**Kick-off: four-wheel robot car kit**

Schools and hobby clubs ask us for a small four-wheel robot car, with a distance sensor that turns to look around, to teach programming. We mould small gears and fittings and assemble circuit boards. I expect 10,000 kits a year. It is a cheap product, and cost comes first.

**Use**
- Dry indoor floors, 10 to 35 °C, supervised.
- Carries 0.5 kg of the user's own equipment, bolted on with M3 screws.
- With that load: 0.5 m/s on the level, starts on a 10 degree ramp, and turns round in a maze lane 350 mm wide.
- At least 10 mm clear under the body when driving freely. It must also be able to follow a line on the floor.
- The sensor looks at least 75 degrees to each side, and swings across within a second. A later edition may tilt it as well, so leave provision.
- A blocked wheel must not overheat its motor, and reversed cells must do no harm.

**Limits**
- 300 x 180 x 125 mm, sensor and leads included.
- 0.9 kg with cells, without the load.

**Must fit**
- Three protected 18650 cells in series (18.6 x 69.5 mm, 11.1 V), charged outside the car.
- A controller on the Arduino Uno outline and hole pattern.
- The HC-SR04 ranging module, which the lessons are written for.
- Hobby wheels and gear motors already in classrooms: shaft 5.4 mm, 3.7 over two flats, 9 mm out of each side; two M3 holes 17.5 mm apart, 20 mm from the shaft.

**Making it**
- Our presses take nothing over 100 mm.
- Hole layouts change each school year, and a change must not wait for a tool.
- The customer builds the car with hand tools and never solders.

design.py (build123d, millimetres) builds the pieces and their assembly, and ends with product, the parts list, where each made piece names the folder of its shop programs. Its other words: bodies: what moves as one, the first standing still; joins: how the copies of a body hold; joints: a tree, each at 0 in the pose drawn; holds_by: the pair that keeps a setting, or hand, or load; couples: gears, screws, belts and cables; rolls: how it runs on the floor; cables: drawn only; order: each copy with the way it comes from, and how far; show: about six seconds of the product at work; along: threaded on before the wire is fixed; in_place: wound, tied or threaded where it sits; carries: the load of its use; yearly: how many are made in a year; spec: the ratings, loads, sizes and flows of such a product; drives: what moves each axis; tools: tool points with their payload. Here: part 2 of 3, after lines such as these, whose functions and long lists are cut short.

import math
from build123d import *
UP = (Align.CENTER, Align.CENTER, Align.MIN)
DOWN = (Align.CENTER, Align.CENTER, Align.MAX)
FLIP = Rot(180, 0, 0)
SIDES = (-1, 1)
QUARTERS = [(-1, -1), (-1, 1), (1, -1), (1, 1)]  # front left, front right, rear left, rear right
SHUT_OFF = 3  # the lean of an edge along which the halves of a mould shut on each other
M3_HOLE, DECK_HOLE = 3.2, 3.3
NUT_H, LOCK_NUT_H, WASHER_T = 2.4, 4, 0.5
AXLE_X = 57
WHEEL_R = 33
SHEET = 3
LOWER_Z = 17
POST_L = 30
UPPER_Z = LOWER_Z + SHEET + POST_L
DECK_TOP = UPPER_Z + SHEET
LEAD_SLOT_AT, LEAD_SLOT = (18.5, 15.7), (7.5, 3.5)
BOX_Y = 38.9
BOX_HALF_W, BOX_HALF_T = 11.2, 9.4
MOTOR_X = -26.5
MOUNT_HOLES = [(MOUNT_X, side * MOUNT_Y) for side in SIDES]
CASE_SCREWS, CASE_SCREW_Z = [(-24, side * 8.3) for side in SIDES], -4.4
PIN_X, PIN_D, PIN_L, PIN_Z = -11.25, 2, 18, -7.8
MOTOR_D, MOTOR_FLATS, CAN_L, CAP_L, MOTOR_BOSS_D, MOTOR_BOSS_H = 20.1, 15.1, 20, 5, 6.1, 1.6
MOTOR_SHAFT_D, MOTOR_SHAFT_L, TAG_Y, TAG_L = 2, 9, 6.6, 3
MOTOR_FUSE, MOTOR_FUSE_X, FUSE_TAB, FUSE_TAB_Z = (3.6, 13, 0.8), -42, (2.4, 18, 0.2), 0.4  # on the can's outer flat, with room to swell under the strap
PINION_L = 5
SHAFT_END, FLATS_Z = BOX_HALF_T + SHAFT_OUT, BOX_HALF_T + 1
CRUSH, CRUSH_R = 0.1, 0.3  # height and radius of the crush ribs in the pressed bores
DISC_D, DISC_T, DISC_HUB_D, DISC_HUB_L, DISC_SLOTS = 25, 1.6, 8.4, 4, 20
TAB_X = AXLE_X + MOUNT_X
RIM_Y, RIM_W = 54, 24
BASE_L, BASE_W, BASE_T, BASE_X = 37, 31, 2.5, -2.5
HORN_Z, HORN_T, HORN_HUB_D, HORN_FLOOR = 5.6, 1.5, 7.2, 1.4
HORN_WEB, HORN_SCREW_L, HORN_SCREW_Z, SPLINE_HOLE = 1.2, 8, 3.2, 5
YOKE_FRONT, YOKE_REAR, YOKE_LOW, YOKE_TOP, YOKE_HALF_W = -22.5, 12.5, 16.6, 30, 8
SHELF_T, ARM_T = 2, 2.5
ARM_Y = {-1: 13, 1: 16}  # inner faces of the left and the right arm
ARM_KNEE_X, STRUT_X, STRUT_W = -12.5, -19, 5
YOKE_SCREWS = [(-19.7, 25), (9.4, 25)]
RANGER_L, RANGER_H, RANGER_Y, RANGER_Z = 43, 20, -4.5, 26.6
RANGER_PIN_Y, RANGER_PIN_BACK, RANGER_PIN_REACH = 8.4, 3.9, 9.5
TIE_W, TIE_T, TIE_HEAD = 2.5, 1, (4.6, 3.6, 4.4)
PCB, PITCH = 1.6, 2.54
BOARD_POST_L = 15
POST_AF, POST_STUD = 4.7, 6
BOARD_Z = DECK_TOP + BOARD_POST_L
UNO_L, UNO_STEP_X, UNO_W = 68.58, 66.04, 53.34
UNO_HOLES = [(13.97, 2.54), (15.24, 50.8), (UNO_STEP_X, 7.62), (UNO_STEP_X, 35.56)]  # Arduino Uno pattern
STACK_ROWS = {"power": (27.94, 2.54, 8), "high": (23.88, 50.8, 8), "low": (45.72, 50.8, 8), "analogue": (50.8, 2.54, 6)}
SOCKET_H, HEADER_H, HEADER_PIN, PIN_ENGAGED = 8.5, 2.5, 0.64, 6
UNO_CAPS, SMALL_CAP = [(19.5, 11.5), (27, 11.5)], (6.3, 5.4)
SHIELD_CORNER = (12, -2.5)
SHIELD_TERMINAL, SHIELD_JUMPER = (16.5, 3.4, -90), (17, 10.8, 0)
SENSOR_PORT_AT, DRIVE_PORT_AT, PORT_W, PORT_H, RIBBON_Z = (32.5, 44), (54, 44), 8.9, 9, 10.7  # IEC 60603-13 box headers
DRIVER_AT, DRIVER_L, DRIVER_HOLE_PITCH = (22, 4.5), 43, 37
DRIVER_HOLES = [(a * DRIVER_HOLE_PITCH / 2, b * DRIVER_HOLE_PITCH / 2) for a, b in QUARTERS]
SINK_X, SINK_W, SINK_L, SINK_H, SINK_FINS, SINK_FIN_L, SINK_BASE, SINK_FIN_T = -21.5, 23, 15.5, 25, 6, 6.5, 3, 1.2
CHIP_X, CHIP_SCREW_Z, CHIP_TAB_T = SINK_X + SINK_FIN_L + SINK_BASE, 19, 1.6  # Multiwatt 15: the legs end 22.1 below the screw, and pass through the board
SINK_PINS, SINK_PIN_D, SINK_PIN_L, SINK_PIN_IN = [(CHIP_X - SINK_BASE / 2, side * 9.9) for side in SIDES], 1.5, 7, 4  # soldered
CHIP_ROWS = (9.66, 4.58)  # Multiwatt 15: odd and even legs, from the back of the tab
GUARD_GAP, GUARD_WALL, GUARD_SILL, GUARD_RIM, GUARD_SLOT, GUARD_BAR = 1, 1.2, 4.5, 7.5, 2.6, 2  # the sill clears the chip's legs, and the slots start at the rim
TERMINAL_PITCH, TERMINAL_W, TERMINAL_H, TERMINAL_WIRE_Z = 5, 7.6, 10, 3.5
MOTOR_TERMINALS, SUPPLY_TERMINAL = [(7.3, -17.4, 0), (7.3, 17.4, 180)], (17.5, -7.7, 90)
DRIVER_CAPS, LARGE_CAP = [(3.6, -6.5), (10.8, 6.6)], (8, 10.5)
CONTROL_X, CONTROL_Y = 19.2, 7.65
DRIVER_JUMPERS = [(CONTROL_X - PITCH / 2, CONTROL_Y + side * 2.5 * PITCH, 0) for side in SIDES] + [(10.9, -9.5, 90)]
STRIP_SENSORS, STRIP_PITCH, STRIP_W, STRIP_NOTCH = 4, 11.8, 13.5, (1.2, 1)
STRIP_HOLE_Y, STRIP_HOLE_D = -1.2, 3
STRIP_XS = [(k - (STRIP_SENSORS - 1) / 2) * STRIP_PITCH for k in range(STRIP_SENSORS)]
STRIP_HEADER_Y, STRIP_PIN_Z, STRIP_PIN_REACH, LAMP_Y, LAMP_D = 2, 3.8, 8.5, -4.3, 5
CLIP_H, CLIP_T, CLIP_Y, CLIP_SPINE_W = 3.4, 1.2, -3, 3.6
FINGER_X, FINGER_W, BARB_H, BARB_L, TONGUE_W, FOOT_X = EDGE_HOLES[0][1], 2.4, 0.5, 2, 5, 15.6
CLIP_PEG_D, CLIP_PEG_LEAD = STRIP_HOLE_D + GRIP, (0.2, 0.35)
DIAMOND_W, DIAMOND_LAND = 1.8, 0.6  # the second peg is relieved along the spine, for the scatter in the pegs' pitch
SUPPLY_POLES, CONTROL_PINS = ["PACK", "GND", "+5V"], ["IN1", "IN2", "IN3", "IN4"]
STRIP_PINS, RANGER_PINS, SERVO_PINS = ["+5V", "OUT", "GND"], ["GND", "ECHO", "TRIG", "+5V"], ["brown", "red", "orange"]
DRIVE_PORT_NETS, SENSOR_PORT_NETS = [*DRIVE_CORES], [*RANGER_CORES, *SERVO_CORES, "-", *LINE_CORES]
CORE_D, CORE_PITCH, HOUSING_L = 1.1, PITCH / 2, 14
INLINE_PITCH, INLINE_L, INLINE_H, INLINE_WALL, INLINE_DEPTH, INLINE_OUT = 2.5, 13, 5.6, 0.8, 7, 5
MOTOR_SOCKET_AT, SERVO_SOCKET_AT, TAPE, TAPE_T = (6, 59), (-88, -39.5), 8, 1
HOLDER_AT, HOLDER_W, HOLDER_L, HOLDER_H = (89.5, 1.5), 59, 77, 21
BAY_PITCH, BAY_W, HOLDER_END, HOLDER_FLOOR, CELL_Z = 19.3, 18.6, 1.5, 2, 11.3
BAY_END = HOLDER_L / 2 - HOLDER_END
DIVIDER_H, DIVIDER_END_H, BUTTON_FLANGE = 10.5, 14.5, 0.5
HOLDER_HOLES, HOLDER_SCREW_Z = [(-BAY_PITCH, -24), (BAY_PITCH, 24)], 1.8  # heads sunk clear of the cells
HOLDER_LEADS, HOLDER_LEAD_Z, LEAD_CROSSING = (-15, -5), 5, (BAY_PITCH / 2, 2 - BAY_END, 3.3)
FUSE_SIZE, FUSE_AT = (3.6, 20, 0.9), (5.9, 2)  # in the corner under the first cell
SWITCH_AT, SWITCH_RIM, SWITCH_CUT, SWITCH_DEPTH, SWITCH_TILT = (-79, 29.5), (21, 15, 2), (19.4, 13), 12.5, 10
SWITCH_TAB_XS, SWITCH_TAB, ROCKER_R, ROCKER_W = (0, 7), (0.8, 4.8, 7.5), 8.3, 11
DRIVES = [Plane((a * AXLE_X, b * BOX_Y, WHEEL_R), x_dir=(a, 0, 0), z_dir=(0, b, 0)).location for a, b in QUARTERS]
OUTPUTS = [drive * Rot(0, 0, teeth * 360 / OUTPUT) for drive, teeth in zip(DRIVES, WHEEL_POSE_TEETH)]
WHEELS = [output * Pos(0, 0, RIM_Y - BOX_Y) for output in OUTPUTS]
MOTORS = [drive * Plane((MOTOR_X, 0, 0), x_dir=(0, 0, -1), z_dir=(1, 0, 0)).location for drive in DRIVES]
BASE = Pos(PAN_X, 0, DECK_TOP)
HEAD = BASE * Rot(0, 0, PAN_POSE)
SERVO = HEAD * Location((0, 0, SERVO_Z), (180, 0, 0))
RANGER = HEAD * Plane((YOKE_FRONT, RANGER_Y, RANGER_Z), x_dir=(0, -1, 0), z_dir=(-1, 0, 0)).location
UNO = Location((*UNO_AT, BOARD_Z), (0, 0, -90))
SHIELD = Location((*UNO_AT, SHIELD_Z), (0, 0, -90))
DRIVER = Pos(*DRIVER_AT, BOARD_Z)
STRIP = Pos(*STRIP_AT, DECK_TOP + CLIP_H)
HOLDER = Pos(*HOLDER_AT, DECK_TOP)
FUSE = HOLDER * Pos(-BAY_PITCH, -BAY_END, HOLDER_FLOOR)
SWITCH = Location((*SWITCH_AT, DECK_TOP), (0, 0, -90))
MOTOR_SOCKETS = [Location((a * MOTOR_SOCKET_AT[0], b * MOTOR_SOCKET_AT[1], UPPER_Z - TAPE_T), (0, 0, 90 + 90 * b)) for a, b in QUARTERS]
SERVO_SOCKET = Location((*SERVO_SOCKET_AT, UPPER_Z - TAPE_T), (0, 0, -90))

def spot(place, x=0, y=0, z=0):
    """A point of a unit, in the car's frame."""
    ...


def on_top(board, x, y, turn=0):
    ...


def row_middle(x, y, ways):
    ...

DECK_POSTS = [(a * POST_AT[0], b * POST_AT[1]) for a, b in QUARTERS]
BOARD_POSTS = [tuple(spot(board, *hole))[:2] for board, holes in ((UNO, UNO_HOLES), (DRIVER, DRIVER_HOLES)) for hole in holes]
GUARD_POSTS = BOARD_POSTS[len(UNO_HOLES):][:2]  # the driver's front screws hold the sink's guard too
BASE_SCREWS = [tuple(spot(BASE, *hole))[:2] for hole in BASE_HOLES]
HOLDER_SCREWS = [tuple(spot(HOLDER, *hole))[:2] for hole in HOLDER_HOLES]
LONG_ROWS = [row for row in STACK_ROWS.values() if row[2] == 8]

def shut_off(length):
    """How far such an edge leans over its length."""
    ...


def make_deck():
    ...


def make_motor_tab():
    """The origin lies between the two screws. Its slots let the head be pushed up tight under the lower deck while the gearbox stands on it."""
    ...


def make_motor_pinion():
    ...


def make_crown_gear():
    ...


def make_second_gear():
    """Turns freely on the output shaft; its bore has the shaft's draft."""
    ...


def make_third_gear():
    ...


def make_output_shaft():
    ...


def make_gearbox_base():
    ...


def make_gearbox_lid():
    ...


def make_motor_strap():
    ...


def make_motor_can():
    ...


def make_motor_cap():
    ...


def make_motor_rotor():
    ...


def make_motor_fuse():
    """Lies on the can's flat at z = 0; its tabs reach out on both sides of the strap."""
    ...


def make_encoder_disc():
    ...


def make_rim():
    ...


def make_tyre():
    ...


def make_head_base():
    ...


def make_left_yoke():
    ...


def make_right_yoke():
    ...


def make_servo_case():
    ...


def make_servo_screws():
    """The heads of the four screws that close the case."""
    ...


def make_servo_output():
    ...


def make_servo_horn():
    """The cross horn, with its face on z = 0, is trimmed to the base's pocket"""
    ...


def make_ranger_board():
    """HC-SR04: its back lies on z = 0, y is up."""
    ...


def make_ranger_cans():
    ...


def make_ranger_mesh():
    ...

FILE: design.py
def make_ranger_chips():
    with BuildPart() as chips:
        with Locations((0, RANGER_PIN_Y)):
            Box(4 * PITCH, PITCH, HEADER_H, align=DOWN)  # the header's bar
        with Locations((16.5, -4), (-17.8, -4)):
            Box(3.9, 8.7, 1.5, align=DOWN)
        with Locations([(side * x, 6.6) for x in (9.5, 16.5) for side in SIDES]):
            with GridLocations(0, 1.4, 1, 4):
                Box(1.6, 0.8, 0.5, align=DOWN)  # resistors and capacitors
    return chips.part


def make_ranger_pins():
    with BuildPart() as pins:
        with Locations((0, RANGER_PIN_Y)):
            with GridLocations(PITCH, 0, len(RANGER_PINS), 1):
                with Locations((0, 0, -HEADER_H)):
                    Box(HEADER_PIN, HEADER_PIN, RANGER_PIN_BACK - HEADER_H, align=DOWN)
                with Locations((0, (RANGER_PIN_REACH - HEADER_PIN / 2) / 2, -RANGER_PIN_BACK)):
                    Box(HEADER_PIN, RANGER_PIN_REACH + HEADER_PIN / 2, HEADER_PIN)
                with Locations((0, 0, PCB)):
                    Cone(0.9, 0.35, 1.3, align=UP)  # soldered tails
    return pins.part


def cable_tie(side):
    """Runs down the ranger's face between the cans, under the shelf, up to its head and back through the arm's window."""
    r = TIE_T / 2
    face, back = YOKE_FRONT - PCB - r, YOKE_FRONT + 1.2
    top, low = RANGER_Z + RANGER_H / 2 + r + 0.3, RANGER_Z - RANGER_H / 2 - r - 0.3
    outside, sill, strut = ARM_Y[side] + ARM_T + r + 0.1, YOKE_TOP + r + 0.45, STRUT_X + STRUT_W + TIE_W - 0.4
    near, far = RANGER_Y + side * 3.1, RANGER_Y + side * 7.9
    head = Vector(strut, side * outside, YOKE_TOP - SHELF_T - 3.5)
    fore, aside = Vector(1, 0, 0), Vector(0, -side, 0)  # the way that the band's width lies
    corners = [(head, fore), ((strut, side * outside, sill), fore), ((strut, side * (ARM_Y[side] - 1.6), sill), fore + aside),
               ((back, far - 1.3 * side, top), aside), ((face, far - 1.3 * side, top), aside), ((face, near, RANGER_Z + 2), aside), ((face, near, RANGER_Z - 2), aside),
               ((face, far, low), aside), ((back, far, low), aside), ((STRUT_X + 2, side * (YOKE_HALF_W + 5), low + 0.5), fore + aside), (head - (0, 0, 1), fore)]
    path, sections = Wire(FilletPolyline([point for point, _ in corners], radius=0.9).edges()), []
    stations = [(edge @ u, edge % u) for edge in path.order_edges() for u in ((0,) if edge.geom_type == GeomType.LINE else (0, 0.5))]
    for at, along in stations + [(path @ 1, path % 1)]:
        _, width = min(corners, key=lambda corner: (at - corner[0]).length)
        sections.append(Plane(at, x_dir=width - width.project_to_line(along), z_dir=along) * Rectangle(TIE_W, TIE_T))
    with BuildPart() as tie:
        loft(sections, ruled=True)
        with Locations(head + (0, side * (TIE_HEAD[1] / 2 - 1), -0.5)):
            Box(*TIE_HEAD)
    return tie.part


def make_left_tie():
    return cable_tie(-1)


def make_right_tie():
    return cable_tie(1)


# ---------------------------------------------------------------- boards and their large parts

def uno_board(x0, y0, holes):
    with BuildPart() as board:
        with BuildSketch() as plan:
            Polygon((x0, y0), (UNO_STEP_X, y0), (UNO_STEP_X, 2.54), (UNO_L, 5.08), (UNO_L, 37.85), (UNO_STEP_X, 40.39),
                    (UNO_STEP_X, UNO_W - 1.5), (UNO_STEP_X - 1.5, UNO_W), (x0, UNO_W), align=None)
            fillet(plan.vertices(), 0.8)
            with Locations(holes):
                Circle(M3_HOLE / 2, mode=Mode.SUBTRACT)
        extrude(amount=PCB)
    return board.part


def make_controller_board():
    return uno_board(0, 0, UNO_HOLES)


def make_shield_board():
    return uno_board(*SHIELD_CORNER, UNO_HOLES[2:])


def make_driver_board():
    with BuildPart() as board:
        Box(DRIVER_L, DRIVER_L, PCB, align=UP)
        with Locations(DRIVER_HOLES):
            Hole(M3_HOLE / 2)
        with Locations(SINK_PINS):
            Hole(SINK_PIN_D / 2 + 0.05)
    return board.part


def make_line_board():
    """Four small boards, left joined as they come from the panel."""
    with BuildPart() as board:
        with BuildSketch():
            Rectangle(STRIP_SENSORS * STRIP_PITCH, STRIP_W)
            with GridLocations(STRIP_PITCH, STRIP_W, STRIP_SENSORS - 1, 2):
                SlotOverall(2 * STRIP_NOTCH[1], STRIP_NOTCH[0], rotation=90, mode=Mode.SUBTRACT)
            with Locations([(x, STRIP_HOLE_Y) for x in STRIP_XS]):
                Circle(STRIP_HOLE_D / 2, mode=Mode.SUBTRACT)
        extrude(amount=PCB)
    return board.part


def finger_width(z):
    """The clip's fingers narrow toward their tips; they are FINGER_W wide where they enter the deck."""
    return FINGER_W + 2 * shut_off(z + CLIP_H)


def clip_peg(diamond):
    """A peg with crush ribs. The round one locates the strip; the diamond one grips only across the spine, and keeps the strip from turning."""
    r, (lead_r, lead_h) = CLIP_PEG_D / 2, CLIP_PEG_LEAD
    with BuildPart() as peg:
        with BuildSketch():
            Circle(r)
            if diamond:
                Polygon(*[(side * x, side * y) for side in SIDES for x, y in ((DIAMOND_LAND / 2, -r), (DIAMOND_W / 2, 0), (DIAMOND_LAND / 2, r))], align=None, mode=Mode.INTERSECT)
            with PolarLocations(r + CRUSH - CRUSH_R, 2 if diamond else 8, 90):
                Circle(CRUSH_R)
        extrude(amount=PCB)
        with BuildSketch(Plane.XZ):  # lead-in
            Polygon((r - lead_r, PCB), (r + lead_r, PCB - 2 * lead_h), (r + lead_r, PCB), align=None)
        revolve(axis=Axis.Z, mode=Mode.SUBTRACT)
    return peg.part


def make_line_clip():
    """Its spine lies between the strip's rows of solder tails. On the nose it points the lamps down, 7 over the floor"""
    finger_y, tongue_y, catch = CLIP_Y + SHEET / 2, CLIP_Y - SHEET / 2, -CLIP_H - SHEET
    tip = catch - BARB_L
    with BuildPart() as finger:
        with BuildSketch(Plane.YZ):  # the barbs slope both ways: 6 N on, 12 N off
            Polygon((finger_y, -CLIP_T), (finger_y, catch), (finger_y - BARB_H, catch - BARB_H), (finger_y + 0.1, tip),
                    (finger_y + CLIP_T - 0.3, tip), (finger_y + CLIP_T - 0.1, -CLIP_T), align=None)
        extrude(amount=FINGER_W, both=True)
        with BuildSketch(Plane.XZ):
            Polygon(*[(side * finger_width(z) / 2, z) for side, z in ((-1, 0), (-1, tip), (1, tip), (1, 0))], align=None)
        extrude(amount=STRIP_W / 2, both=True, mode=Mode.INTERSECT)
    with BuildPart() as clip:
        with BuildSketch():
            with Locations((0, STRIP_HOLE_Y)):
                SlotCenterToCenter(STRIP_XS[-1] - STRIP_XS[0], CLIP_SPINE_W)
            with Locations([(side * FINGER_X, finger_y) for side in SIDES]):  # windows over the barbs
                Rectangle(FINGER_W + 0.6, CLIP_SPINE_W, align=DOWN[1:], mode=Mode.SUBTRACT)
        extrude(amount=-CLIP_T)
        for x, diamond in ((STRIP_XS[0], False), (STRIP_XS[-1], True)):
            with Locations((x, STRIP_HOLE_Y)):
                add(clip_peg(diamond))
        with BuildSketch(Plane.XY.offset(-CLIP_T)):
            with Locations([(side * FOOT_X, STRIP_HOLE_Y) for side in SIDES]):
                Rectangle(CLIP_T, STRIP_W - 4)
        extrude(amount=CLIP_T - CLIP_H)
        with BuildSketch(Plane.YZ):  # tongue
            Polygon((finger_y, -CLIP_T), (tongue_y - CLIP_T, -CLIP_T), (tongue_y - CLIP_T + 0.2, tip), (tongue_y - 0.5, tip), (tongue_y - 0.05, tip + 0.8),
                    (tongue_y, -2 * CLIP_T), (finger_y, -2 * CLIP_T), align=None)
        extrude(amount=TONGUE_W / 2, both=True)
        with Locations([(side * FINGER_X, 0) for side in SIDES]):
            add(finger.part)
    return clip.part


def sink_outline():
    """The extrusion's corners: six fins in front of the base, and the outer two run on beside the chip."""
    step, base = (SINK_W - SINK_FIN_T) / (SINK_FINS - 1), SINK_X + SINK_FIN_L
    corners = []
    for k in range(SINK_FINS):
        y = k * step - SINK_W / 2
        corners += [(base, y), (SINK_X, y + 0.1), (SINK_X, y + SINK_FIN_T - 0.1), (base, y + SINK_FIN_T)]
    wing = [(SINK_X + SINK_L, SINK_W / 2), (SINK_X + SINK_L, SINK_W / 2 - SINK_FIN_T), (CHIP_X, SINK_W / 2 - SINK_FIN_T)]
    return (corners + wing + [(x, -y) for x, y in wing[::-1]])[::-1]


def make_heat_sink():
    with BuildPart() as sink:
        with BuildSketch():
            Polygon(*sink_outline(), align=None)
        extrude(amount=SINK_H)
        with Locations(Plane.YZ.offset(CHIP_X)):
            with Locations((0, CHIP_SCREW_Z)):
                Hole(1.5, SINK_BASE)
        with Locations(SINK_PINS):
            Cylinder((SINK_PIN_D - 0.05) / 2, SINK_PIN_IN + 0.5, align=UP, mode=Mode.SUBTRACT)
    return sink.part


def make_sink_guard():
    """A hood over the sink and its chip. The slots face the channels between the fins, and are open at the top, so the mould needs no slides."""
    middle, room = SINK_X + SINK_L / 2, SINK_H + GUARD_GAP
    length, width = (size + 2 * (GUARD_GAP + shut_off(room)) for size in (SINK_L, SINK_W))
    with BuildPart() as guard:
        with BuildSketch():
            with Locations((middle, 0)):
                Rectangle(length + 2 * GUARD_WALL, width + 2 * GUARD_WALL)
        extrude(amount=room + GUARD_WALL, taper=SHUT_OFF)
        fillet(guard.faces().sort_by(Axis.Z)[-1].edges(), 0.5)
        with BuildSketch():  # feet
            with Locations((DRIVER_HOLES[0][0], 0)):
                SlotCenterToCenter(DRIVER_HOLE_PITCH, 6, rotation=90)
        extrude(amount=GUARD_WALL)
        with BuildSketch():
            with Locations((middle, 0)):
                Rectangle(length, width)
        extrude(amount=room, taper=SHUT_OFF, mode=Mode.SUBTRACT)
        with Locations((middle, 0, 0)):
            Box(2 * SINK_L, SINK_W, GUARD_SILL, align=UP, mode=Mode.SUBTRACT)
        with Locations((middle, 0, GUARD_RIM)):
            with GridLocations(SINK_L + GUARD_BAR, (SINK_W - SINK_FIN_T) / (SINK_FINS - 1), 2, SINK_FINS - 1):
                Box(SINK_L, GUARD_SLOT, SINK_H, align=UP, mode=Mode.SUBTRACT)
        with Locations(DRIVER_HOLES[:2]):
            Hole(M3_HOLE / 2)
    return guard.part


def make_sink_pin():
    with BuildPart() as pin:
        with Locations((0, 0, SINK_PIN_IN)):
            Cylinder(SINK_PIN_D / 2, SINK_PIN_L, align=DOWN)
            with PolarLocations(SINK_PIN_D / 2, 8):
                Box(0.24, 0.2, SINK_PIN_IN, align=DOWN, mode=Mode.SUBTRACT)  # knurl
    return pin.part


def make_bridge_body():
    """L298N in Multiwatt 15; the back of its tab lies on x = 0."""
    with BuildPart() as body:
        with Locations((CHIP_TAB_T, 0, CHIP_SCREW_Z - 14.7)):
            Box(3, 20, 10.7, align=(Align.MIN, Align.CENTER, Align.MIN))
        chamfer(body.edges().group_by(Axis.X)[-1], 0.4)
    return body.part


def make_bridge_metal():
    low = CHIP_SCREW_Z - 14.7
    with BuildPart() as metal:
        with BuildSketch(Plane.YZ) as tab:
            with Locations((0, low)):
                Rectangle(20, 17.5, align=UP[1:])
            chamfer(tab.vertices().group_by(Axis.Y)[-1], 2)
            with Locations((0, CHIP_SCREW_Z)):
                Circle(1.85, mode=Mode.SUBTRACT)
        extrude(amount=CHIP_TAB_T)
        for k in range(15):
            row = CHIP_ROWS[k % 2]
            with BuildSketch(Plane.XZ.offset((7 - k) * PITCH / 2)):
                Polygon((2.4, low), (2.4, low - 1.4), (row - 0.25, low - 3), (row - 0.25, 0), (row + 0.25, 0), (row + 0.25, low - 2.6),
                        (2.9, low - 1), (2.9, low), align=None)
            extrude(amount=0.35, both=True)
    return metal.part


def terminal_block(poles):
    """Screw terminal at 5 mm pitch; wires enter from -y."""
    half = TERMINAL_W / 2
    with BuildPart() as block:
        with BuildSketch(Plane.YZ):
            Polygon((-half, 0), (half, 0), (half, 6.8), (half - 1.6, TERMINAL_H), (0.9 - half, TERMINAL_H), (-half, 7.2), align=None)
        extrude(amount=poles * TERMINAL_PITCH / 2, both=True)
        with GridLocations(TERMINAL_PITCH, 0, poles, 1):
            with Locations((0, -0.3, TERMINAL_H)):
                Hole(1.8, 1.6)
            with Locations((0, -half, TERMINAL_WIRE_Z)):
                Box(3, 5, 4, mode=Mode.SUBTRACT)
    return block.part


def terminal_clamps(poles):
    with BuildPart() as clamps:
        with GridLocations(TERMINAL_PITCH, 0, poles, 1):
            with Locations((0, -0.3, TERMINAL_H - 0.5)):
                Cylinder(1.7, 1.1, align=DOWN)
                Box(4, 0.6, 1, mode=Mode.SUBTRACT)
            with Locations((0, 1.6 - TERMINAL_W / 2, TERMINAL_WIRE_Z)):
                Box(3, 1.8, 4)
                Box(2, 1.8, 2.4, mode=Mode.SUBTRACT)
    return clamps.part


def make_two_pole_block():
    return terminal_block(2)


def make_two_pole_clamps():
    return terminal_clamps(2)


def make_three_pole_block():
    return terminal_block(3)


def make_three_pole_clamps():
    return terminal_clamps(3)


def can_capacitor(d, height):
    with BuildPart() as can:
        Cylinder(d / 2, height, align=UP)
        fillet(can.edges().group_by(Axis.Z)[-1], 0.5)
        with Locations((0, 0, 2)):
            Torus(d / 2 + 0.15, 0.45, mode=Mode.SUBTRACT)  # crimp
    return can.part


def make_large_capacitor():
    return can_capacitor(*LARGE_CAP)


def make_small_capacitor():
    return can_capacitor(*SMALL_CAP)


def capacitor_base(d):
    with BuildPart() as base:
        with BuildSketch() as plan:
            Rectangle(d + 0.4, d + 0.4)
            chamfer(plan.vertices().group_by(Axis.Y)[-1], d / 5)
            Circle(d / 2, mode=Mode.SUBTRACT)
        extrude(amount=1.4)
    return base.part


def make_large_capacitor_base():
    return capacitor_base(LARGE_CAP[0])


def make_small_capacitor_base():
    return capacitor_base(SMALL_CAP[0])


def make_jumper():
    with BuildPart() as jumper:
        Box(2 * PITCH, PITCH - 0.1, HEADER_H, align=UP)
        Box(2 * PITCH - 0.2, PITCH - 0.3, HEADER_H + 6, align=UP)
        with Locations((0, 0, HEADER_H + 6)):
            Box(3.4, 1.2, 2, mode=Mode.SUBTRACT)
    return jumper.part


def contacts(ways, rows=1):
    """The rooms of a row of sprung contacts, upward from z = 0; they grip the pins."""
    with BuildPart() as rooms:
        with GridLocations(PITCH, PITCH, ways, rows):
            Box(HEADER_PIN - 0.03, HEADER_PIN - 0.03, PIN_ENGAGED + 0.5, align=UP)
    return rooms.part


def stack_socket(ways):
    with BuildPart() as socket:
        Box(ways * PITCH, PITCH, SOCKET_H, align=UP)
        add(Pos(0, 0, SOCKET_H) * FLIP * contacts(ways), mode=Mode.SUBTRACT)
    return socket.part


def stack_header(ways):
    with BuildPart() as header:
        Box(ways * PITCH, PITCH, HEADER_H, align=DOWN)
        with GridLocations(PITCH, 0, ways, 1):
            Box(HEADER_PIN, HEADER_PIN, HEADER_H + PIN_ENGAGED, align=DOWN)
    return header.part


def make_long_socket():
    return stack_socket(8)


def make_short_socket():
    return stack_socket(6)


def make_long_header():
    return stack_header(8)


def make_short_header():
    return stack_header(6)


def make_control_header():
    return stack_header(len(CONTROL_PINS))


def box_header(nets):
    """Its keyway lies toward -y."""
    columns = len(nets) // 2
    with BuildPart() as header:
        Box(columns * PITCH + 7.6, PORT_W, PORT_H, align=UP)
        with Locations((0, 0, HEADER_H)):
            Box(columns * PITCH + 5.1, PORT_W - 2.4, PORT_H, align=UP, mode=Mode.SUBTRACT)
            with Locations((0, -PORT_W / 2)):
                Box(4.5, 3, PORT_H, align=UP, mode=Mode.SUBTRACT)
            with GridLocations(PITCH, PITCH, columns, 2):
                Box(HEADER_PIN, HEADER_PIN, PIN_ENGAGED, align=UP)
    return header.part


def make_sensor_port():
    return box_header(SENSOR_PORT_NETS)


def make_drive_port():
    return box_header(DRIVE_PORT_NETS)


def make_infrared_lamp():
    """A 5 mm emitter or receiver, its legs bent so that it looks along -y."""
    axis_z = LAMP_D / 2 + 0.3
    with BuildPart() as lamp:
        with BuildSketch(Plane.XY.offset(axis_z)):
            with BuildLine():
                Polyline((0, -10), (0, -1.4), (axis_z, -1.4), (axis_z, -2.4), (LAMP_D / 2, -2.4), (LAMP_D / 2, LAMP_D / 2 - 10))
                RadiusArc((LAMP_D / 2, LAMP_D / 2 - 10), (0, -10), LAMP_D / 2)
            make_face()
        revolve(axis=Axis((0, 0, axis_z), (0, 1, 0)))
        with GridLocations(PITCH, 0, 2, 1):
            Box(0.5, 0.5, axis_z + 0.25, align=UP)
            with Locations((0, -0.8, axis_z)):
                Box(0.5, 1.6, 0.5)
    return lamp.part


def make_line_header_bar():
    with BuildPart() as bar:
        with GridLocations(PITCH, 0, 3, 1):
            Box(PITCH, PITCH, HEADER_H, align=UP)
        chamfer(bar.edges().filter_by(Axis.Z), 0.3)
    return bar.part


def make_line_header_pins():
    with BuildPart() as pins:
        with GridLocations(PITCH, 0, 3, 1):
            with Locations((0, 0, HEADER_H)):
                Box(HEADER_PIN, HEADER_PIN, STRIP_PIN_Z - HEADER_H, align=UP)
            with Locations((0, (STRIP_PIN_REACH - HEADER_PIN / 2) / 2, STRIP_PIN_Z)):
                Box(HEADER_PIN, STRIP_PIN_REACH + HEADER_PIN / 2, HEADER_PIN)
    return pins.part


# ---------------------------------------------------------------- plugs

def ribbon_plug(nets):
    """Stands as it sits in its box header; the ribbon leaves toward +y."""
    columns, width = len(nets) // 2, PORT_W - 2.8
    with BuildPart() as plug:
        with Locations((0, 0, HEADER_H)):
            Box(columns * PITCH + 4.6, width, RIBBON_Z, align=UP)
            chamfer(plug.edges().group_by(Axis.Z)[0] + plug.edges().group_by(Axis.Z)[-1], 0.4)
            with Locations((0, -width / 2, 0.5)):
                Box(3.8, 2, PORT_H - HEADER_H, align=UP)  # key
            add(contacts(columns, 2), mode=Mode.SUBTRACT)
        with Locations((0, width / 2, RIBBON_Z)):
            Box(len(nets) * CORE_PITCH, 2, CORE_D, mode=Mode.SUBTRACT)
    return plug.part


def make_sensor_plug():
    return ribbon_plug(SENSOR_PORT_NETS)


def make_drive_plug():
    return ribbon_plug(DRIVE_PORT_NETS)


def crimp_housing(ways):
    """Pushes onto a 2.54 pin strip; its mouth lies on z = 0."""
    with BuildPart() as housing:
        Box(ways * PITCH, PITCH - 0.1, HOUSING_L, align=UP)
        add(contacts(ways), mode=Mode.SUBTRACT)
        with GridLocations(PITCH, 0, ways, 1):
            with Locations((0, 0, PIN_ENGAGED)):
                Box(1.7, 1.7, HOUSING_L, align=UP, mode=Mode.SUBTRACT)
            with Locations((0, PITCH / 2, HOUSING_L - 5)):
                Box(1.4, 1.2, 4, mode=Mode.SUBTRACT)  # the contact's latch
    return housing.part


def make_three_way_housing():
    return crimp_housing(3)


def make_four_way_housing():
    return crimp_housing(4)


def inline_pins(ways, y):
    return Locations([((k - (ways - 1) / 2) * INLINE_PITCH, y, -INLINE_H / 2) for k in range(ways)])


def inline_socket(ways):
    """Hangs under z = 0, with its mouth on y = 0, toward -y."""
    width, inward = ways * INLINE_PITCH + 3, (Align.CENTER, Align.MIN, Align.CENTER)
    with BuildPart() as socket:
        with Locations((0, 0, -INLINE_H / 2)):
            Box(width, INLINE_L, INLINE_H, align=inward)
            Box(width - 2 * INLINE_WALL, INLINE_DEPTH, INLINE_H - 2 * INLINE_WALL, align=inward, mode=Mode.SUBTRACT)
        with Locations((0, 0, -INLINE_H)):
            Box(1.6, INLINE_DEPTH, 3 * INLINE_WALL, align=inward, mode=Mode.SUBTRACT)  # keyway
        with inline_pins(ways, INLINE_DEPTH - PIN_ENGAGED):
            Box(HEADER_PIN, PIN_ENGAGED, HEADER_PIN, align=inward)
        with inline_pins(ways, INLINE_L):
            Box(1.7, 2, 1.7, mode=Mode.SUBTRACT)
    return socket.part


def inline_plug(ways):
    """Lies as it sits in its socket."""
    play, outward = 2 * INLINE_WALL + 0.2, (Align.CENTER, Align.MAX, Align.CENTER)
    with BuildPart() as plug:
        with Locations((0, INLINE_DEPTH, -INLINE_H / 2)):
            Box(ways * INLINE_PITCH + 3 - play, INLINE_DEPTH + INLINE_OUT, INLINE_H - play, align=outward)
        chamfer(plug.edges().group_by(Axis.Y)[-1], 0.4)
        with Locations((0, INLINE_DEPTH - 1, INLINE_WALL - INLINE_H)):
            Box(1.3, INLINE_DEPTH + INLINE_OUT - 1, 2 * INLINE_WALL, align=outward)  # key
        with inline_pins(ways, INLINE_DEPTH):
            Box(HEADER_PIN - 0.03, PIN_ENGAGED + 0.5, HEADER_PIN - 0.03, align=outward, mode=Mode.SUBTRACT)
        with inline_pins(ways, -INLINE_OUT):
            Box(1.7, 2, 1.7, mode=Mode.SUBTRACT)
    return plug.part


def make_motor_socket():
    return inline_socket(2)


def make_motor_plug():
    return inline_plug(2)


def make_servo_socket():
    return inline_socket(len(SERVO_PINS))


def make_servo_plug():
    return inline_plug(len(SERVO_PINS))


def make_foam_tape():
    """Holds a socket under the upper deck."""
    with BuildPart() as tape:
        Box(TAPE, TAPE, TAPE_T, align=(Align.CENTER, Align.MIN, Align.MIN))
    return tape.part


# ---------------------------------------------------------------- supply

def make_holder_tray():
    inner = 2 * BAY_END
    with BuildPart() as tray:
        with BuildSketch(Plane.XZ) as end:
            Rectangle(HOLDER_W, HOLDER_H, align=UP[1:])
            fillet(end.vertices().group_by(Axis.Y)[-1], 3.5)
        extrude(amount=HOLDER_L / 2, both=True)
        fillet(tray.faces().sort_by(Axis.Y)[0].edges() + tray.faces().sort_by(Axis.Y)[-1].edges(), 0.5)
        with BuildSketch(Plane.XZ):  # three bays, whose outer walls curl over the cells
            with Locations((0, HOLDER_FLOOR)):
                with GridLocations(BAY_PITCH, 0, 3, 1):
                    RectangleRounded(BAY_W, HOLDER_H - HOLDER_FLOOR - 1.5, 1.5, align=UP[1:])
            with Locations((0, DIVIDER_END_H)):
                Rectangle(2 * BAY_PITCH + BAY_W - 2.4, HOLDER_H, align=UP[1:])
            with Locations((0, HOLDER_H - 1.5)):
                Rectangle(HOLDER_W + 1, HOLDER_H, align=UP[1:])
            with GridLocations(HOLDER_W, 0, 2, 1):  # the end walls reach further down than the sides
                Rectangle(6, 1.6)
        extrude(amount=BAY_END, both=True, mode=Mode.SUBTRACT)
        with BuildSketch(Plane.YZ):  # the dividers dip between their ends
            with Locations((0, DIVIDER_H)):
                RectangleRounded(inner - 8, HOLDER_H, 7, align=UP[1:])
        extrude(amount=BAY_PITCH, both=True, mode=Mode.SUBTRACT)
        with BuildSketch(Plane.YZ):  # finger notch, and reliefs that let the side walls spring
            with Locations((0, HOLDER_H)):
                RectangleRounded(23, 10, 2)
                with GridLocations(inner - 5, 0, 2, 1):
                    RectangleRounded(5, 10, 1.5)
        extrude(amount=HOLDER_W, both=True, mode=Mode.SUBTRACT)
        for side in SIDES:
            with Locations(Plane.XZ.offset(-side * HOLDER_L / 2)):
                with Locations((0, CELL_Z)):
                    with GridLocations(BAY_PITCH, 0, 3, 1):
                        Cylinder(4, 1.2, mode=Mode.SUBTRACT)
                        Cylinder(1.3, 2 * HOLDER_END, mode=Mode.SUBTRACT)
                    with Locations((-side * BAY_PITCH / 2, 0)):
                        Box(1.5, 9, 1.6, mode=Mode.SUBTRACT)
        with Locations([Location((x, -HOLDER_L / 2, HOLDER_LEAD_Z), (90, 0, 0)) for x in HOLDER_LEADS]):
            Cylinder(1.1, 2 * HOLDER_END, mode=Mode.SUBTRACT)
        with Locations(LEAD_CROSSING):
            Cylinder(1.2, 4, rotation=(0, 90, 0), mode=Mode.SUBTRACT)
        with Locations([(*hole, HOLDER_FLOOR) for hole in HOLDER_HOLES]):
            CounterSinkHole(M3_HOLE / 2, 3.36 + HOLDER_FLOOR - HOLDER_SCREW_Z, counter_sink_angle=90)
    return tray.part


def make_holder_contacts():
    """A spring for each cell's minus and a riveted button for its plus; two springs' tails reach over to the next bay's button, which puts the cells in series."""
    wall, wire, length, recess = BAY_END, 0.3, 16, 0.6 - HOLDER_END
    with BuildPart() as spring:
        with BuildLine():
            coil = Helix(length / 4.5, length, 4.3, center=(0, 0, wire), cone_angle=-4.5)
        with BuildSketch(Plane(coil @ 0, z_dir=coil % 0)):
            Circle(wire)
        sweep(path=coil, is_frenet=True)
    with BuildPart() as button:
        with BuildSketch(Plane.XZ):
            Polygon((0, 0.6), (0.9, 0.6), (0.9, recess - 0.3), (1.6, recess - 0.7), (2.8, recess - 0.3), (2.8, recess), (1.3, recess), (1.3, 0),
                    (3.8, 0), (3.8, BUTTON_FLANGE), (2.4, BUTTON_FLANGE), (2, 1), (0, 1), align=None)
        revolve(axis=Axis.Z)
        with Locations((0, 0, recess)):
            with PolarLocations(2.4, 6):
                Box(1.6, 0.6, 1, align=DOWN, mode=Mode.SUBTRACT)  # the eyelet splits into a star as it is set
    bays = [(-BAY_PITCH, 1), (0, -1), (BAY_PITCH, 1)]  # the end that has the spring
    with BuildPart() as contacts:
        with Locations([Location((x, end * wall, CELL_Z), (90 * end, 0, 0)) for x, end in bays]):
            add(spring.part)
        with Locations([Location((x, -end * wall, CELL_Z), (-90 * end, 0, 0)) for x, end in bays]):
            add(button.part)
        with Locations(Location((BAY_PITCH, wall, CELL_Z), (90, 0, 0))):
            add(split(button.part, Plane.XY, Keep.BOTTOM, mode=Mode.PRIVATE))  # the last spring's rivet
        for x, end in bays[:2]:
            with BuildLine() as tail:
                ThreePointArc(*[(x + along, end * (wall - wire - 0.05), CELL_Z + up) for along, up in ((2, 3.8), (BAY_PITCH / 2, 3.9), (BAY_PITCH - 2.8, 1.6))])
            with BuildSketch(Plane(tail.wire() @ 0, z_dir=tail.wire() % 0)):
                Circle(wire)
            sweep(path=tail.wire())
    return contacts.part


def make_fuse():
    """A strap fuse on the bay's floor. One tab is soldered to the plus button above the origin, the other to the red lead"""
    tab_w, tab_t, inward = 2.4, 0.2, (Align.CENTER, Align.MIN, Align.MIN)
    with BuildPart() as fuse:
        with Locations(FUSE_AT):
            Box(*FUSE_SIZE, align=inward)
        with Locations((0, BUTTON_FLANGE)):
            Box(tab_w, tab_t, CELL_Z - HOLDER_FLOOR - 2.6, align=inward)
            Box(FUSE_AT[0], FUSE_AT[1] - BUTTON_FLANGE, tab_t, align=Align.MIN)
    return fuse.part


def make_switch_body():
    length, width = (side - 0.3 for side in SWITCH_CUT)
    with BuildPart() as body:
        with BuildSketch():
            RectangleRounded(*SWITCH_RIM[:2], 1)
        extrude(amount=SWITCH_RIM[2])
        chamfer(body.edges().group_by(Axis.Z)[-1], 0.5)
        Box(length, width, SWITCH_DEPTH, align=DOWN)
        with BuildSketch(Plane.XZ):  # snap wedges
            Polygon((length / 2, 0.1 - SHEET), (length / 2 + 0.7, -SHEET - 0.4), (length / 2, -9), align=None)
            mirror(about=Plane.YZ)
        extrude(amount=3, both=True)
        with Locations((0, 0, SWITCH_RIM[2])):
            Box(2 * ROCKER_R + 0.3, ROCKER_W + 0.3, 6.6, align=DOWN, mode=Mode.SUBTRACT)
        with Locations((0, 0, SWITCH_RIM[2] / 2)):
            Cylinder(0.65, ROCKER_W + 1.2, rotation=(90, 0, 0), mode=Mode.SUBTRACT)
        with Locations([(x, 0, -SWITCH_DEPTH) for x in SWITCH_TAB_XS]):
            Box(*SWITCH_TAB, align=DOWN)
    return body.part


def make_switch_button():
    """The rocker, level, with its pivot on the y axis."""
    valley, crest = 1.3, 1.3 + ROCKER_R * math.tan(math.radians(SWITCH_TILT))
    with BuildPart() as rocker:
        with BuildSketch(Plane.XZ):
            Circle(ROCKER_R)
            Polygon((0, valley), (-ROCKER_R, crest), (-ROCKER_R, -2), (ROCKER_R, -2), (ROCKER_R, crest), align=None, mode=Mode.INTERSECT)
        extrude(amount=ROCKER_W / 2, both=True)
        Cylinder(0.6, ROCKER_W + 1.1, rotation=(90, 0, 0))
    return rocker.part


# ---------------------------------------------------------------- standard parts

def pan_screw(d, length, head_d, head_h, point=0):
    with BuildPart() as screw:
        Cylinder(head_d / 2, head_h, align=UP)
        fillet(screw.edges().group_by(Axis.Z)[-1], 0.55 * head_h)
        Cylinder(d / 2, length, align=DOWN)
        chamfer(screw.edges().group_by(Axis.Z)[0], point or 0.12 * d)
        with Locations([Location((0, 0, head_h), (0, 0, turn)) for turn in (0, 90)]):
            Box(0.55 * head_d, 0.2 * d, 1.2 * head_h, mode=Mode.SUBTRACT)
    return screw.part


def m3_screw(length):
    return pan_screw(3, length, 5.6, 2.4)


def make_motor_screw():
    return m3_screw(30)


def make_base_screw():
    return m3_screw(10)


def make_deck_screw():
    return m3_screw(8)


def make_board_screw():
    return m3_screw(6)


def make_sink_screw():
    return m3_screw(5)


def make_horn_screw():
    return pan_screw(2, HORN_SCREW_L, 3.8, 1.66, 0.7)


def make_gearbox_screw():
    return pan_screw(1.7, 10, 3.2, 1.4, 0.6)


def make_yoke_screw():
    return pan_screw(2, 14, 3.8, 1.66, 0.7)


def make_holder_screw():
    with BuildPart() as screw:
        Cone(1.5, 3.36, 1.86, align=DOWN)
        Cylinder(1.5, 10, align=DOWN)
        with BuildSketch():
            RegularPolygon(1, 6, major_radius=False)
        extrude(amount=-1.2, mode=Mode.SUBTRACT)
    return screw.part


def hexagon(across, height):
    with BuildPart() as bar:
        Cylinder(0.59 * across, height, align=UP)
        chamfer(bar.edges().filter_by(GeomType.CIRCLE), 0.08 * across)
        with BuildSketch():
            RegularPolygon(across / 2, 6, major_radius=False)
        extrude(amount=height, mode=Mode.INTERSECT)
    return bar.part


def make_nut():
    with BuildPart() as nut:
        add(hexagon(5.5, NUT_H))
        Hole(1.5)
    return nut.part


def make_lock_nut():
    with BuildPart() as nut:
        add(hexagon(5.5, NUT_H))
        Cylinder(2.6, LOCK_NUT_H, align=UP)
        fillet(nut.edges().group_by(Axis.Z)[-1], 0.6)
        Hole(1.5)
    return nut.part


def make_wave_washer():
    with BuildPart() as washer:
        Cylinder(3.5, WASHER_T, align=UP)
        Hole(M3_HOLE / 2)
    return washer.part

def standoff(length):
    with BuildPart() as post:
        add(hexagon(POST_AF, length))
        Cylinder(1.5, POST_STUD, align=DOWN)
        chamfer(post.edges().group_by(Axis.Z)[0], 0.3)
        with Locations((0, 0, length)):
            Hole(1.5, POST_STUD)
    return post.part


def make_deck_post():
    return standoff(POST_L)


def make_board_post():
    return standoff(BOARD_POST_L)


def make_gear_pin():
    with BuildPart() as pin:
        Cylinder(PIN_D / 2, PIN_L, align=UP)
        chamfer(pin.edges().filter_by(GeomType.CIRCLE), 0.2)
    return pin.part


# ---------------------------------------------------------------- assembly

TERMINALS = [on_top(DRIVER, *terminal) for terminal in MOTOR_TERMINALS] + [on_top(SHIELD, *SHIELD_TERMINAL)]
SUPPLY = on_top(DRIVER, *SUPPLY_TERMINAL)
TAB_FACE = BOX_HALF_T + SHEET
SENSOR_PORT, DRIVE_PORT = on_top(SHIELD, *SENSOR_PORT_AT), on_top(SHIELD, *DRIVE_PORT_AT)
CONTROL = on_top(DRIVER, CONTROL_X, CONTROL_Y, 90)
CONTROL_HOUSING = CONTROL * Pos(0, 0, HEADER_H)
RANGER_HOUSING = RANGER * Location((0, RANGER_PIN_Y + RANGER_PIN_REACH - PIN_ENGAGED, -RANGER_PIN_BACK), (-90, 0, 0))
STRIP_HOUSINGS = [STRIP * Location((x, STRIP_HEADER_Y + STRIP_PIN_REACH - PIN_ENGAGED, PCB + STRIP_PIN_Z), (-90, 0, 0)) for x in STRIP_XS]
ROCKER = SWITCH * Location((0, 0, SWITCH_RIM[2] / 2), (0, -SWITCH_TILT, 0))  # off

if __name__ == "__main__":
    deck, tab, nut, lock_nut, washer = make_deck(), make_motor_tab(), make_nut(), make_lock_nut(), make_wave_washer()
    deck_post, board_post = make_deck_post(), make_board_post()
    deck_screw, board_screw, base_screw, holder_screw = make_deck_screw(), make_board_screw(), make_base_screw(), make_holder_screw()
    motor_screw, gearbox_screw, yoke_screw = make_motor_screw(), make_gearbox_screw(), make_yoke_screw()
    box_base, box_lid, gear_pin, strap = make_gearbox_base(), make_gearbox_lid(), make_gear_pin(), make_motor_strap()
    can, cap, rotor, pinion, motor_fuse = make_motor_can(), make_motor_cap(), make_motor_rotor(), make_motor_pinion(), make_motor_fuse()
    crown, second, third, shaft = make_crown_gear(), make_second_gear(), make_third_gear(), make_output_shaft()
    disc, rim, tyre = make_encoder_disc(), make_rim(), make_tyre()
    block, clamps, jumper, sink_pin = make_two_pole_block(), make_two_pole_clamps(), make_jumper(), make_sink_pin()
    large_capacitor, small_capacitor = make_large_capacitor(), make_small_capacitor()
    large_base, small_base = make_large_capacitor_base(), make_small_capacitor_base()
    long_socket, long_header = make_long_socket(), make_long_header()
    three_ways, four_ways = make_three_way_housing(), make_four_way_housing()
    tape, motor_socket, motor_plug = make_foam_tape(), make_motor_socket(), make_motor_plug()
    lamp, line_bar, line_pins = make_infrared_lamp(), make_line_header_bar(), make_line_header_pins()
    upright_tabs = [Location((a * TAB_X, b * BOX_Y + k * (BOX_HALF_T + SHEET / 2) * b + SHEET / 2, WHEEL_R), (90, 0, 0)) for a, b in QUARTERS for k in SIDES]
    studs = [Pos(*at, z) * FLIP for places, z in ((DECK_POSTS, LOWER_Z), (BOARD_POSTS, UPPER_Z)) for at in places]
    screw_ends = [drive * Pos(*at, -TAB_FACE) * FLIP for drive in DRIVES for at in MOUNT_HOLES] + [Pos(*at, UPPER_Z) * FLIP for at in BASE_SCREWS + HOLDER_SCREWS]
    assembly = Compound(children=[
        *[Pos(0, 0, z) * deck for z in (LOWER_Z, UPPER_Z)],  # Deck
        *[Pos(*at, LOWER_Z + SHEET) * deck_post for at in DECK_POSTS],  # Deck post
        *[Pos(*at, DECK_TOP) * deck_screw for at in DECK_POSTS],  # Deck screw
        *[stud * washer for stud in studs],  # Wave washer
        *[stud * Pos(0, 0, WASHER_T) * nut for stud in studs],  # Nut
        *[end * lock_nut for end in screw_ends],  # Lock nut
        *[place * tab for place in upright_tabs],  # Motor tab
        *[drive * Pos(*at, TAB_FACE) * motor_screw for drive in DRIVES for at in MOUNT_HOLES],  # Motor screw
        *[drive * box_base for drive in DRIVES],  # Gearbox base
        *[drive * box_lid for drive in DRIVES],  # Gearbox lid
        *[drive * Pos(*at, CASE_SCREW_Z) * FLIP * gearbox_screw for drive in DRIVES for at in CASE_SCREWS],  # Gearbox screw
        *[drive * Pos(PIN_X, 0, PIN_Z) * gear_pin for drive in DRIVES],  # Gear pin
        *[drive * strap for drive in DRIVES],  # Motor strap
        *[motor * can for motor in MOTORS],  # Motor can
        *[motor * cap for motor in MOTORS],  # Motor cap
        *[motor * rotor for motor in MOTORS],  # Motor rotor
        *[drive * Pos(MOTOR_FUSE_X, 0, MOTOR_FLATS / 2) * motor_fuse for drive in DRIVES],  # Motor fuse
        *[motor * Pos(0, 0, MOTOR_SHAFT_L - PINION_L) * pinion for motor in MOTORS],  # Motor pinion
        *[drive * Pos(PIN_X, 0, 0) * crown for drive in DRIVES],  # Crown gear
        *[drive * second for drive in DRIVES],  # Second gear
        *[drive * Pos(PIN_X, 0, 0) * third for drive in DRIVES],  # Third gear
        *[output * shaft for output in OUTPUTS],  # Output shaft
        *[output * Pos(0, 0, DISC_T - SHAFT_END + 2) * FLIP * disc for output in OUTPUTS],  # Encoder disc
        *[wheel * rim for wheel in WHEELS],  # Rim
        *[wheel * Pos(0, 0, RIM_W / 2) * tyre for wheel in WHEELS],  # Tyre
        BASE * make_head_base(),  # Head base-1
        *[Pos(*at, DECK_TOP + BASE_T) * base_screw for at in BASE_SCREWS],  # Base screw
        HEAD * Pos(0, 0, HORN_Z) * make_servo_horn(),  # Servo horn-1
        BASE * Pos(0, 0, HORN_SCREW_Z) * FLIP * make_horn_screw(),  # Horn screw-1
        SERVO * make_servo_output(),  # Servo output-1
        SERVO * make_servo_case(),  # Servo case-1
        SERVO * make_servo_screws(),  # Servo screws-1
        HEAD * make_left_yoke(),  # Left yoke-1
        HEAD * make_right_yoke(),  # Right yoke-1
        *[HEAD * Location((x, -YOKE_HALF_W, z), (90, 0, 0)) * yoke_screw for x, z in YOKE_SCREWS],  # Yoke screw
        RANGER * make_ranger_board(),  # Ranger board-1
        RANGER * make_ranger_cans(),  # Ranger cans-1
        RANGER * make_ranger_mesh(),  # Ranger mesh-1
        RANGER * make_ranger_chips(),  # Ranger chips-1
        RANGER * make_ranger_pins(),  # Ranger pins-1
        HEAD * make_left_tie(),  # Left tie-1
        HEAD * make_right_tie(),  # Right tie-1
        *[Pos(*at, DECK_TOP) * board_post for at in BOARD_POSTS],  # Board post
        *[Pos(*at, BOARD_Z + PCB + (GUARD_WALL if at in GUARD_POSTS else 0)) * board_screw for at in BOARD_POSTS],  # Board screw
        UNO * make_controller_board(),  # Controller board-1
        *[on_top(UNO, *row_middle(*row)) * long_socket for row in LONG_ROWS],  # Long socket
        on_top(UNO, *row_middle(*STACK_ROWS["analogue"])) * make_short_socket(),  # Short socket-1
        *[on_top(UNO, *at) * small_capacitor for at in UNO_CAPS],  # Small capacitor
        *[on_top(UNO, *at, 180) * small_base for at in UNO_CAPS],  # Small capacitor base
        SHIELD * make_shield_board(),  # Shield board-1
        *[SHIELD * Pos(*row_middle(*row)) * long_header for row in LONG_ROWS],  # Long header
        SHIELD * Pos(*row_middle(*STACK_ROWS["analogue"])) * make_short_header(),  # Short header-1
        SENSOR_PORT * make_sensor_port(),  # Sensor port-1
        DRIVE_PORT * make_drive_port(),  # Drive port-1
        DRIVER * make_driver_board(),  # Driver board-1
        CONTROL * FLIP * make_control_header(),  # Control header-1
        on_top(DRIVER, 0, 0) * make_heat_sink(),  # Heat sink-1
        on_top(DRIVER, 0, 0) * make_sink_guard(),  # Sink guard-1
        *[on_top(DRIVER, *at) * sink_pin for at in SINK_PINS],  # Sink pin
        on_top(DRIVER, CHIP_X, 0) * make_bridge_body(),  # Bridge body-1
        on_top(DRIVER, CHIP_X, 0) * make_bridge_metal(),  # Bridge metal-1
        DRIVER * Location((CHIP_X + CHIP_TAB_T, 0, PCB + CHIP_SCREW_Z), (0, 90, 0)) * make_sink_screw(),  # Sink screw-1
        *[terminal * block for terminal in TERMINALS],  # Two-pole block
        *[terminal * clamps for terminal in TERMINALS],  # Two-pole clamps
        SUPPLY * make_three_pole_block(),  # Three-pole block-1
        SUPPLY * make_three_pole_clamps(),  # Three-pole clamps-1
        *[on_top(DRIVER, *at) * large_capacitor for at in DRIVER_CAPS],  # Large capacitor
        *[on_top(DRIVER, *at) * large_base for at in DRIVER_CAPS],  # Large capacitor base
        *[place * jumper for place in [on_top(DRIVER, *at) for at in DRIVER_JUMPERS] + [on_top(SHIELD, *SHIELD_JUMPER)]],  # Jumper
        STRIP * make_line_clip(),  # Line clip-1
        STRIP * make_line_board(),  # Line board-1
        *[on_top(STRIP, x + STRIP_PITCH / 4, LAMP_Y) * lamp for x in STRIP_XS],  # Infrared emitter
        *[on_top(STRIP, x - STRIP_PITCH / 4, LAMP_Y) * lamp for x in STRIP_XS],  # Infrared receiver
        *[on_top(STRIP, x, STRIP_HEADER_Y) * line_bar for x in STRIP_XS],  # Line header bar
        *[on_top(STRIP, x, STRIP_HEADER_Y) * line_pins for x in STRIP_XS],  # Line header pins
        HOLDER * make_holder_tray(),  # Holder tray-1
        HOLDER * make_holder_contacts(),  # Holder contacts-1
        *[Pos(*at, DECK_TOP + HOLDER_SCREW_Z) * holder_screw for at in HOLDER_SCREWS],  # Holder screw
        FUSE * make_fuse(),  # Fuse-1
        SWITCH * make_switch_body(),  # Switch body-1
        ROCKER * make_switch_button(),  # Switch button-1
        SENSOR_PORT * make_sensor_plug(),  # Sensor plug-1
        DRIVE_PORT * make_drive_plug(),  # Drive plug-1
        *[place * three_ways for place in STRIP_HOUSINGS],  # Three-way housing
        *[place * four_ways for place in (CONTROL_HOUSING, RANGER_HOUSING)],  # Four-way housing
        *[place * tape for place in (*MOTOR_SOCKETS, SERVO_SOCKET)],  # Foam tape
        *[place * motor_socket for place in MOTOR_SOCKETS],  # Motor socket
        *[place * motor_plug for place in MOTOR_SOCKETS],  # Motor plug
        SERVO_SOCKET * make_servo_socket(),  # Servo socket-1
        SERVO_SOCKET * make_servo_plug(),  # Servo plug-1
    ])


# ---------------------------------------------------------------- product

def copies(name, first, last=None):
    return [f"{name}-{k}" for k in range(first, (last or first) + 1)]


def rounded(vector):
    return [round(v, 3) for v in vector]


def way(place, x=0, y=0, z=0):
    """A direction of a unit, in the car's frame."""
    return rounded(spot(place, x, y, z) - spot(place))


def made(folder, material, finish, **more):
    return {"folder": folder, "material": material, "finish": finish, **more}


def bought(name, material, finish, grams, **more):
    return {"bought": name, "material": material, "finish": finish, "grams": grams, **more}


def thread(male, d, pitch, start, end):
    return {"male": male, "d": d, "pitch": pitch, "from": list(start), "to": list(end)}


def post(length, grams):
    return bought(f"male-female hexagon standoff M3 x {length} + {POST_STUD}, {POST_AF} across flats, brass", "brass", "brass", grams,
                  threads=[thread(True, 3, 0.5, (0, 0, 0), (0, 0, -POST_STUD)), thread(False, 3, 0.5, (0, 0, length), (0, 0, length - POST_STUD))])


def put(names, towards=(0, 0, 1), travel=30):
    return {"put": [names] if isinstance(names, str) else names, "from": list(towards), "travel": travel}


def cable(d, finish, points, on_head=0):
    """A smooth lead through points; the first on_head of them turn with the head."""
    points = [Vector(point) for point in points]
    legs = [(b - a) / (b - a).length ** 2 for a, b in zip(points, points[1:])]
    ways = [(a + b).normalized() for a, b in zip([legs[0], *legs], [*legs, legs[-1]])]
    return {"d": d, "finish": finish, "through": [["head" if k < on_head else "frame", rounded(p), rounded(w)] for k, (p, w) in enumerate(zip(points, ways))]}


def pin_x(pins, pin, pitch=PITCH):
    return (pins.index(pin) - (len(pins) - 1) / 2) * pitch


def into_housing(place, pins, pin):
    """The last points of a core that ends on the named pin."""
    return [spot(place, pin_x(pins, pin), 0, z) for z in (HOUSING_L + 0.4, HOUSING_L - 1, PIN_ENGAGED)]


def into_socket(place, x):
    return [spot(place, x, INLINE_L + y, -INLINE_H / 2) for y in (0.8, -1)]


def into_plug(place, x):
    return [spot(place, x, -INLINE_OUT - y, -INLINE_H / 2) for y in (0.8, -1)]


def into_terminal(place, offset, lift=0):
    return [spot(place, offset, y - TERMINAL_W / 2, TERMINAL_WIRE_Z + lift) for y in (-0.5, 1.6)]


def into_supply(pole, lift):
    return into_terminal(SUPPLY, pin_x(SUPPLY_POLES, pole, TERMINAL_PITCH), lift)


def ribbon(port, nets, first, count, middle):
    """The paths of count cores of a port's ribbon, from core first on: they drop between the boards, and then run side by side along middle."""
    drop = ((PORT_W / 2 - 2.4, RIBBON_Z), (8, RIBBON_Z), (14, RIBBON_Z - 6), (14, -11))
    paths = [[spot(port, (first + k - (len(nets) - 1) / 2) * CORE_PITCH, y, z) for y, z in drop] for k in range(count)]
    middle, across = [Vector(point) for point in middle], Vector(way(port, x=1))
    for before, at, after in zip([middle[0], *middle], middle, [*middle[1:], middle[-1]]):
        level = Vector(0, 0, 1).cross((after - before).normalized())
        if level.length > 0.6:  # the cores lie level, and don't twist where they climb
            across = level.normalized() * math.copysign(1, level.dot(across))
        for k, path in enumerate(paths):
            path.append(at + across * (k - (count - 1) / 2) * CORE_PITCH)
    return paths


def motor_leads(end, side, socket):
    """Each motor lies with its plus tag uppermost. Its leads end in a keyed plug, whose socket's leads rise through the slot under the driver"""
    tag_x, leads = end * (AXLE_X + MOTOR_X - CAN_L - CAP_L - TAG_L / 2), []
    for k, colour in ((1, "red"), (-1, "black")):
        z, pin = WHEEL_R + k * TAG_Y, k * INLINE_PITCH / 2
        plug, back = into_plug(socket, pin), into_socket(socket, pin)
        x, turn_y = plug[0].X, plug[0].Y + side * 3
        from_motor = [(tag_x, side * (BOX_Y + 1), z), (tag_x, side * (BOX_Y + 9), z)]
        if k < 0:  # the minus lead goes through the fuse on the can, from its lower tab to its upper one
            fuse_x, fuse_y = end * (AXLE_X + MOTOR_FUSE_X), side * (BOX_Y + MOTOR_FLATS / 2 + FUSE_TAB_Z + FUSE_TAB[2] + 0.4)
            reach = (MOTOR_FUSE[1] + FUSE_TAB[1]) / 4  # to the middle of a tab
            leads.append(cable(1.2, f"{colour} pvc", [*from_motor, (tag_x + 5 * end, fuse_y + 1.9 * side, z - 0.9), (fuse_x, fuse_y, WHEEL_R - reach)]))
            from_motor = [(fuse_x, fuse_y, WHEEL_R + reach), (fuse_x - end, side * (BOX_Y + 14), 36)]
        to_plug = [*from_motor, (x, plug[0].Y - side * 4, 37 + 1.5 * k), (x, turn_y, 41.5)]
        entry = into_terminal(TERMINALS[side > 0], side * k * TERMINAL_PITCH / 2, 0.6 * end)
        slot_x, slot_y, pole_x, pole_y = LEAD_SLOT_AT[0] - 1.5 * k, side * (LEAD_SLOT_AT[1] + 0.7 * end), entry[0].X, entry[0].Y
        below = [(x, side * 38, 44.5), (x + 3, side * (24 + 3 * end), 44.5 + k), (slot_x - 2.5, slot_y + side * 1.5, 45.5 + k), (slot_x, slot_y, UPPER_Z)]
        above = [(slot_x, slot_y, DECK_TOP + 1 + k), (slot_x + 4, slot_y + side * 1.5, DECK_TOP + 3.5 + 1.5 * k - 0.5 * end),
                 *[(pole_x, pole_y + side * (3.4 + 0.8 * end), z) for z in (DECK_TOP + 10 - end, BOARD_Z + 1.5)]]
        leads += [cable(1.2, f"{colour} pvc", to_plug + plug), cable(1.2, f"{colour} pvc", back[::-1] + below + above + entry)]
    return leads
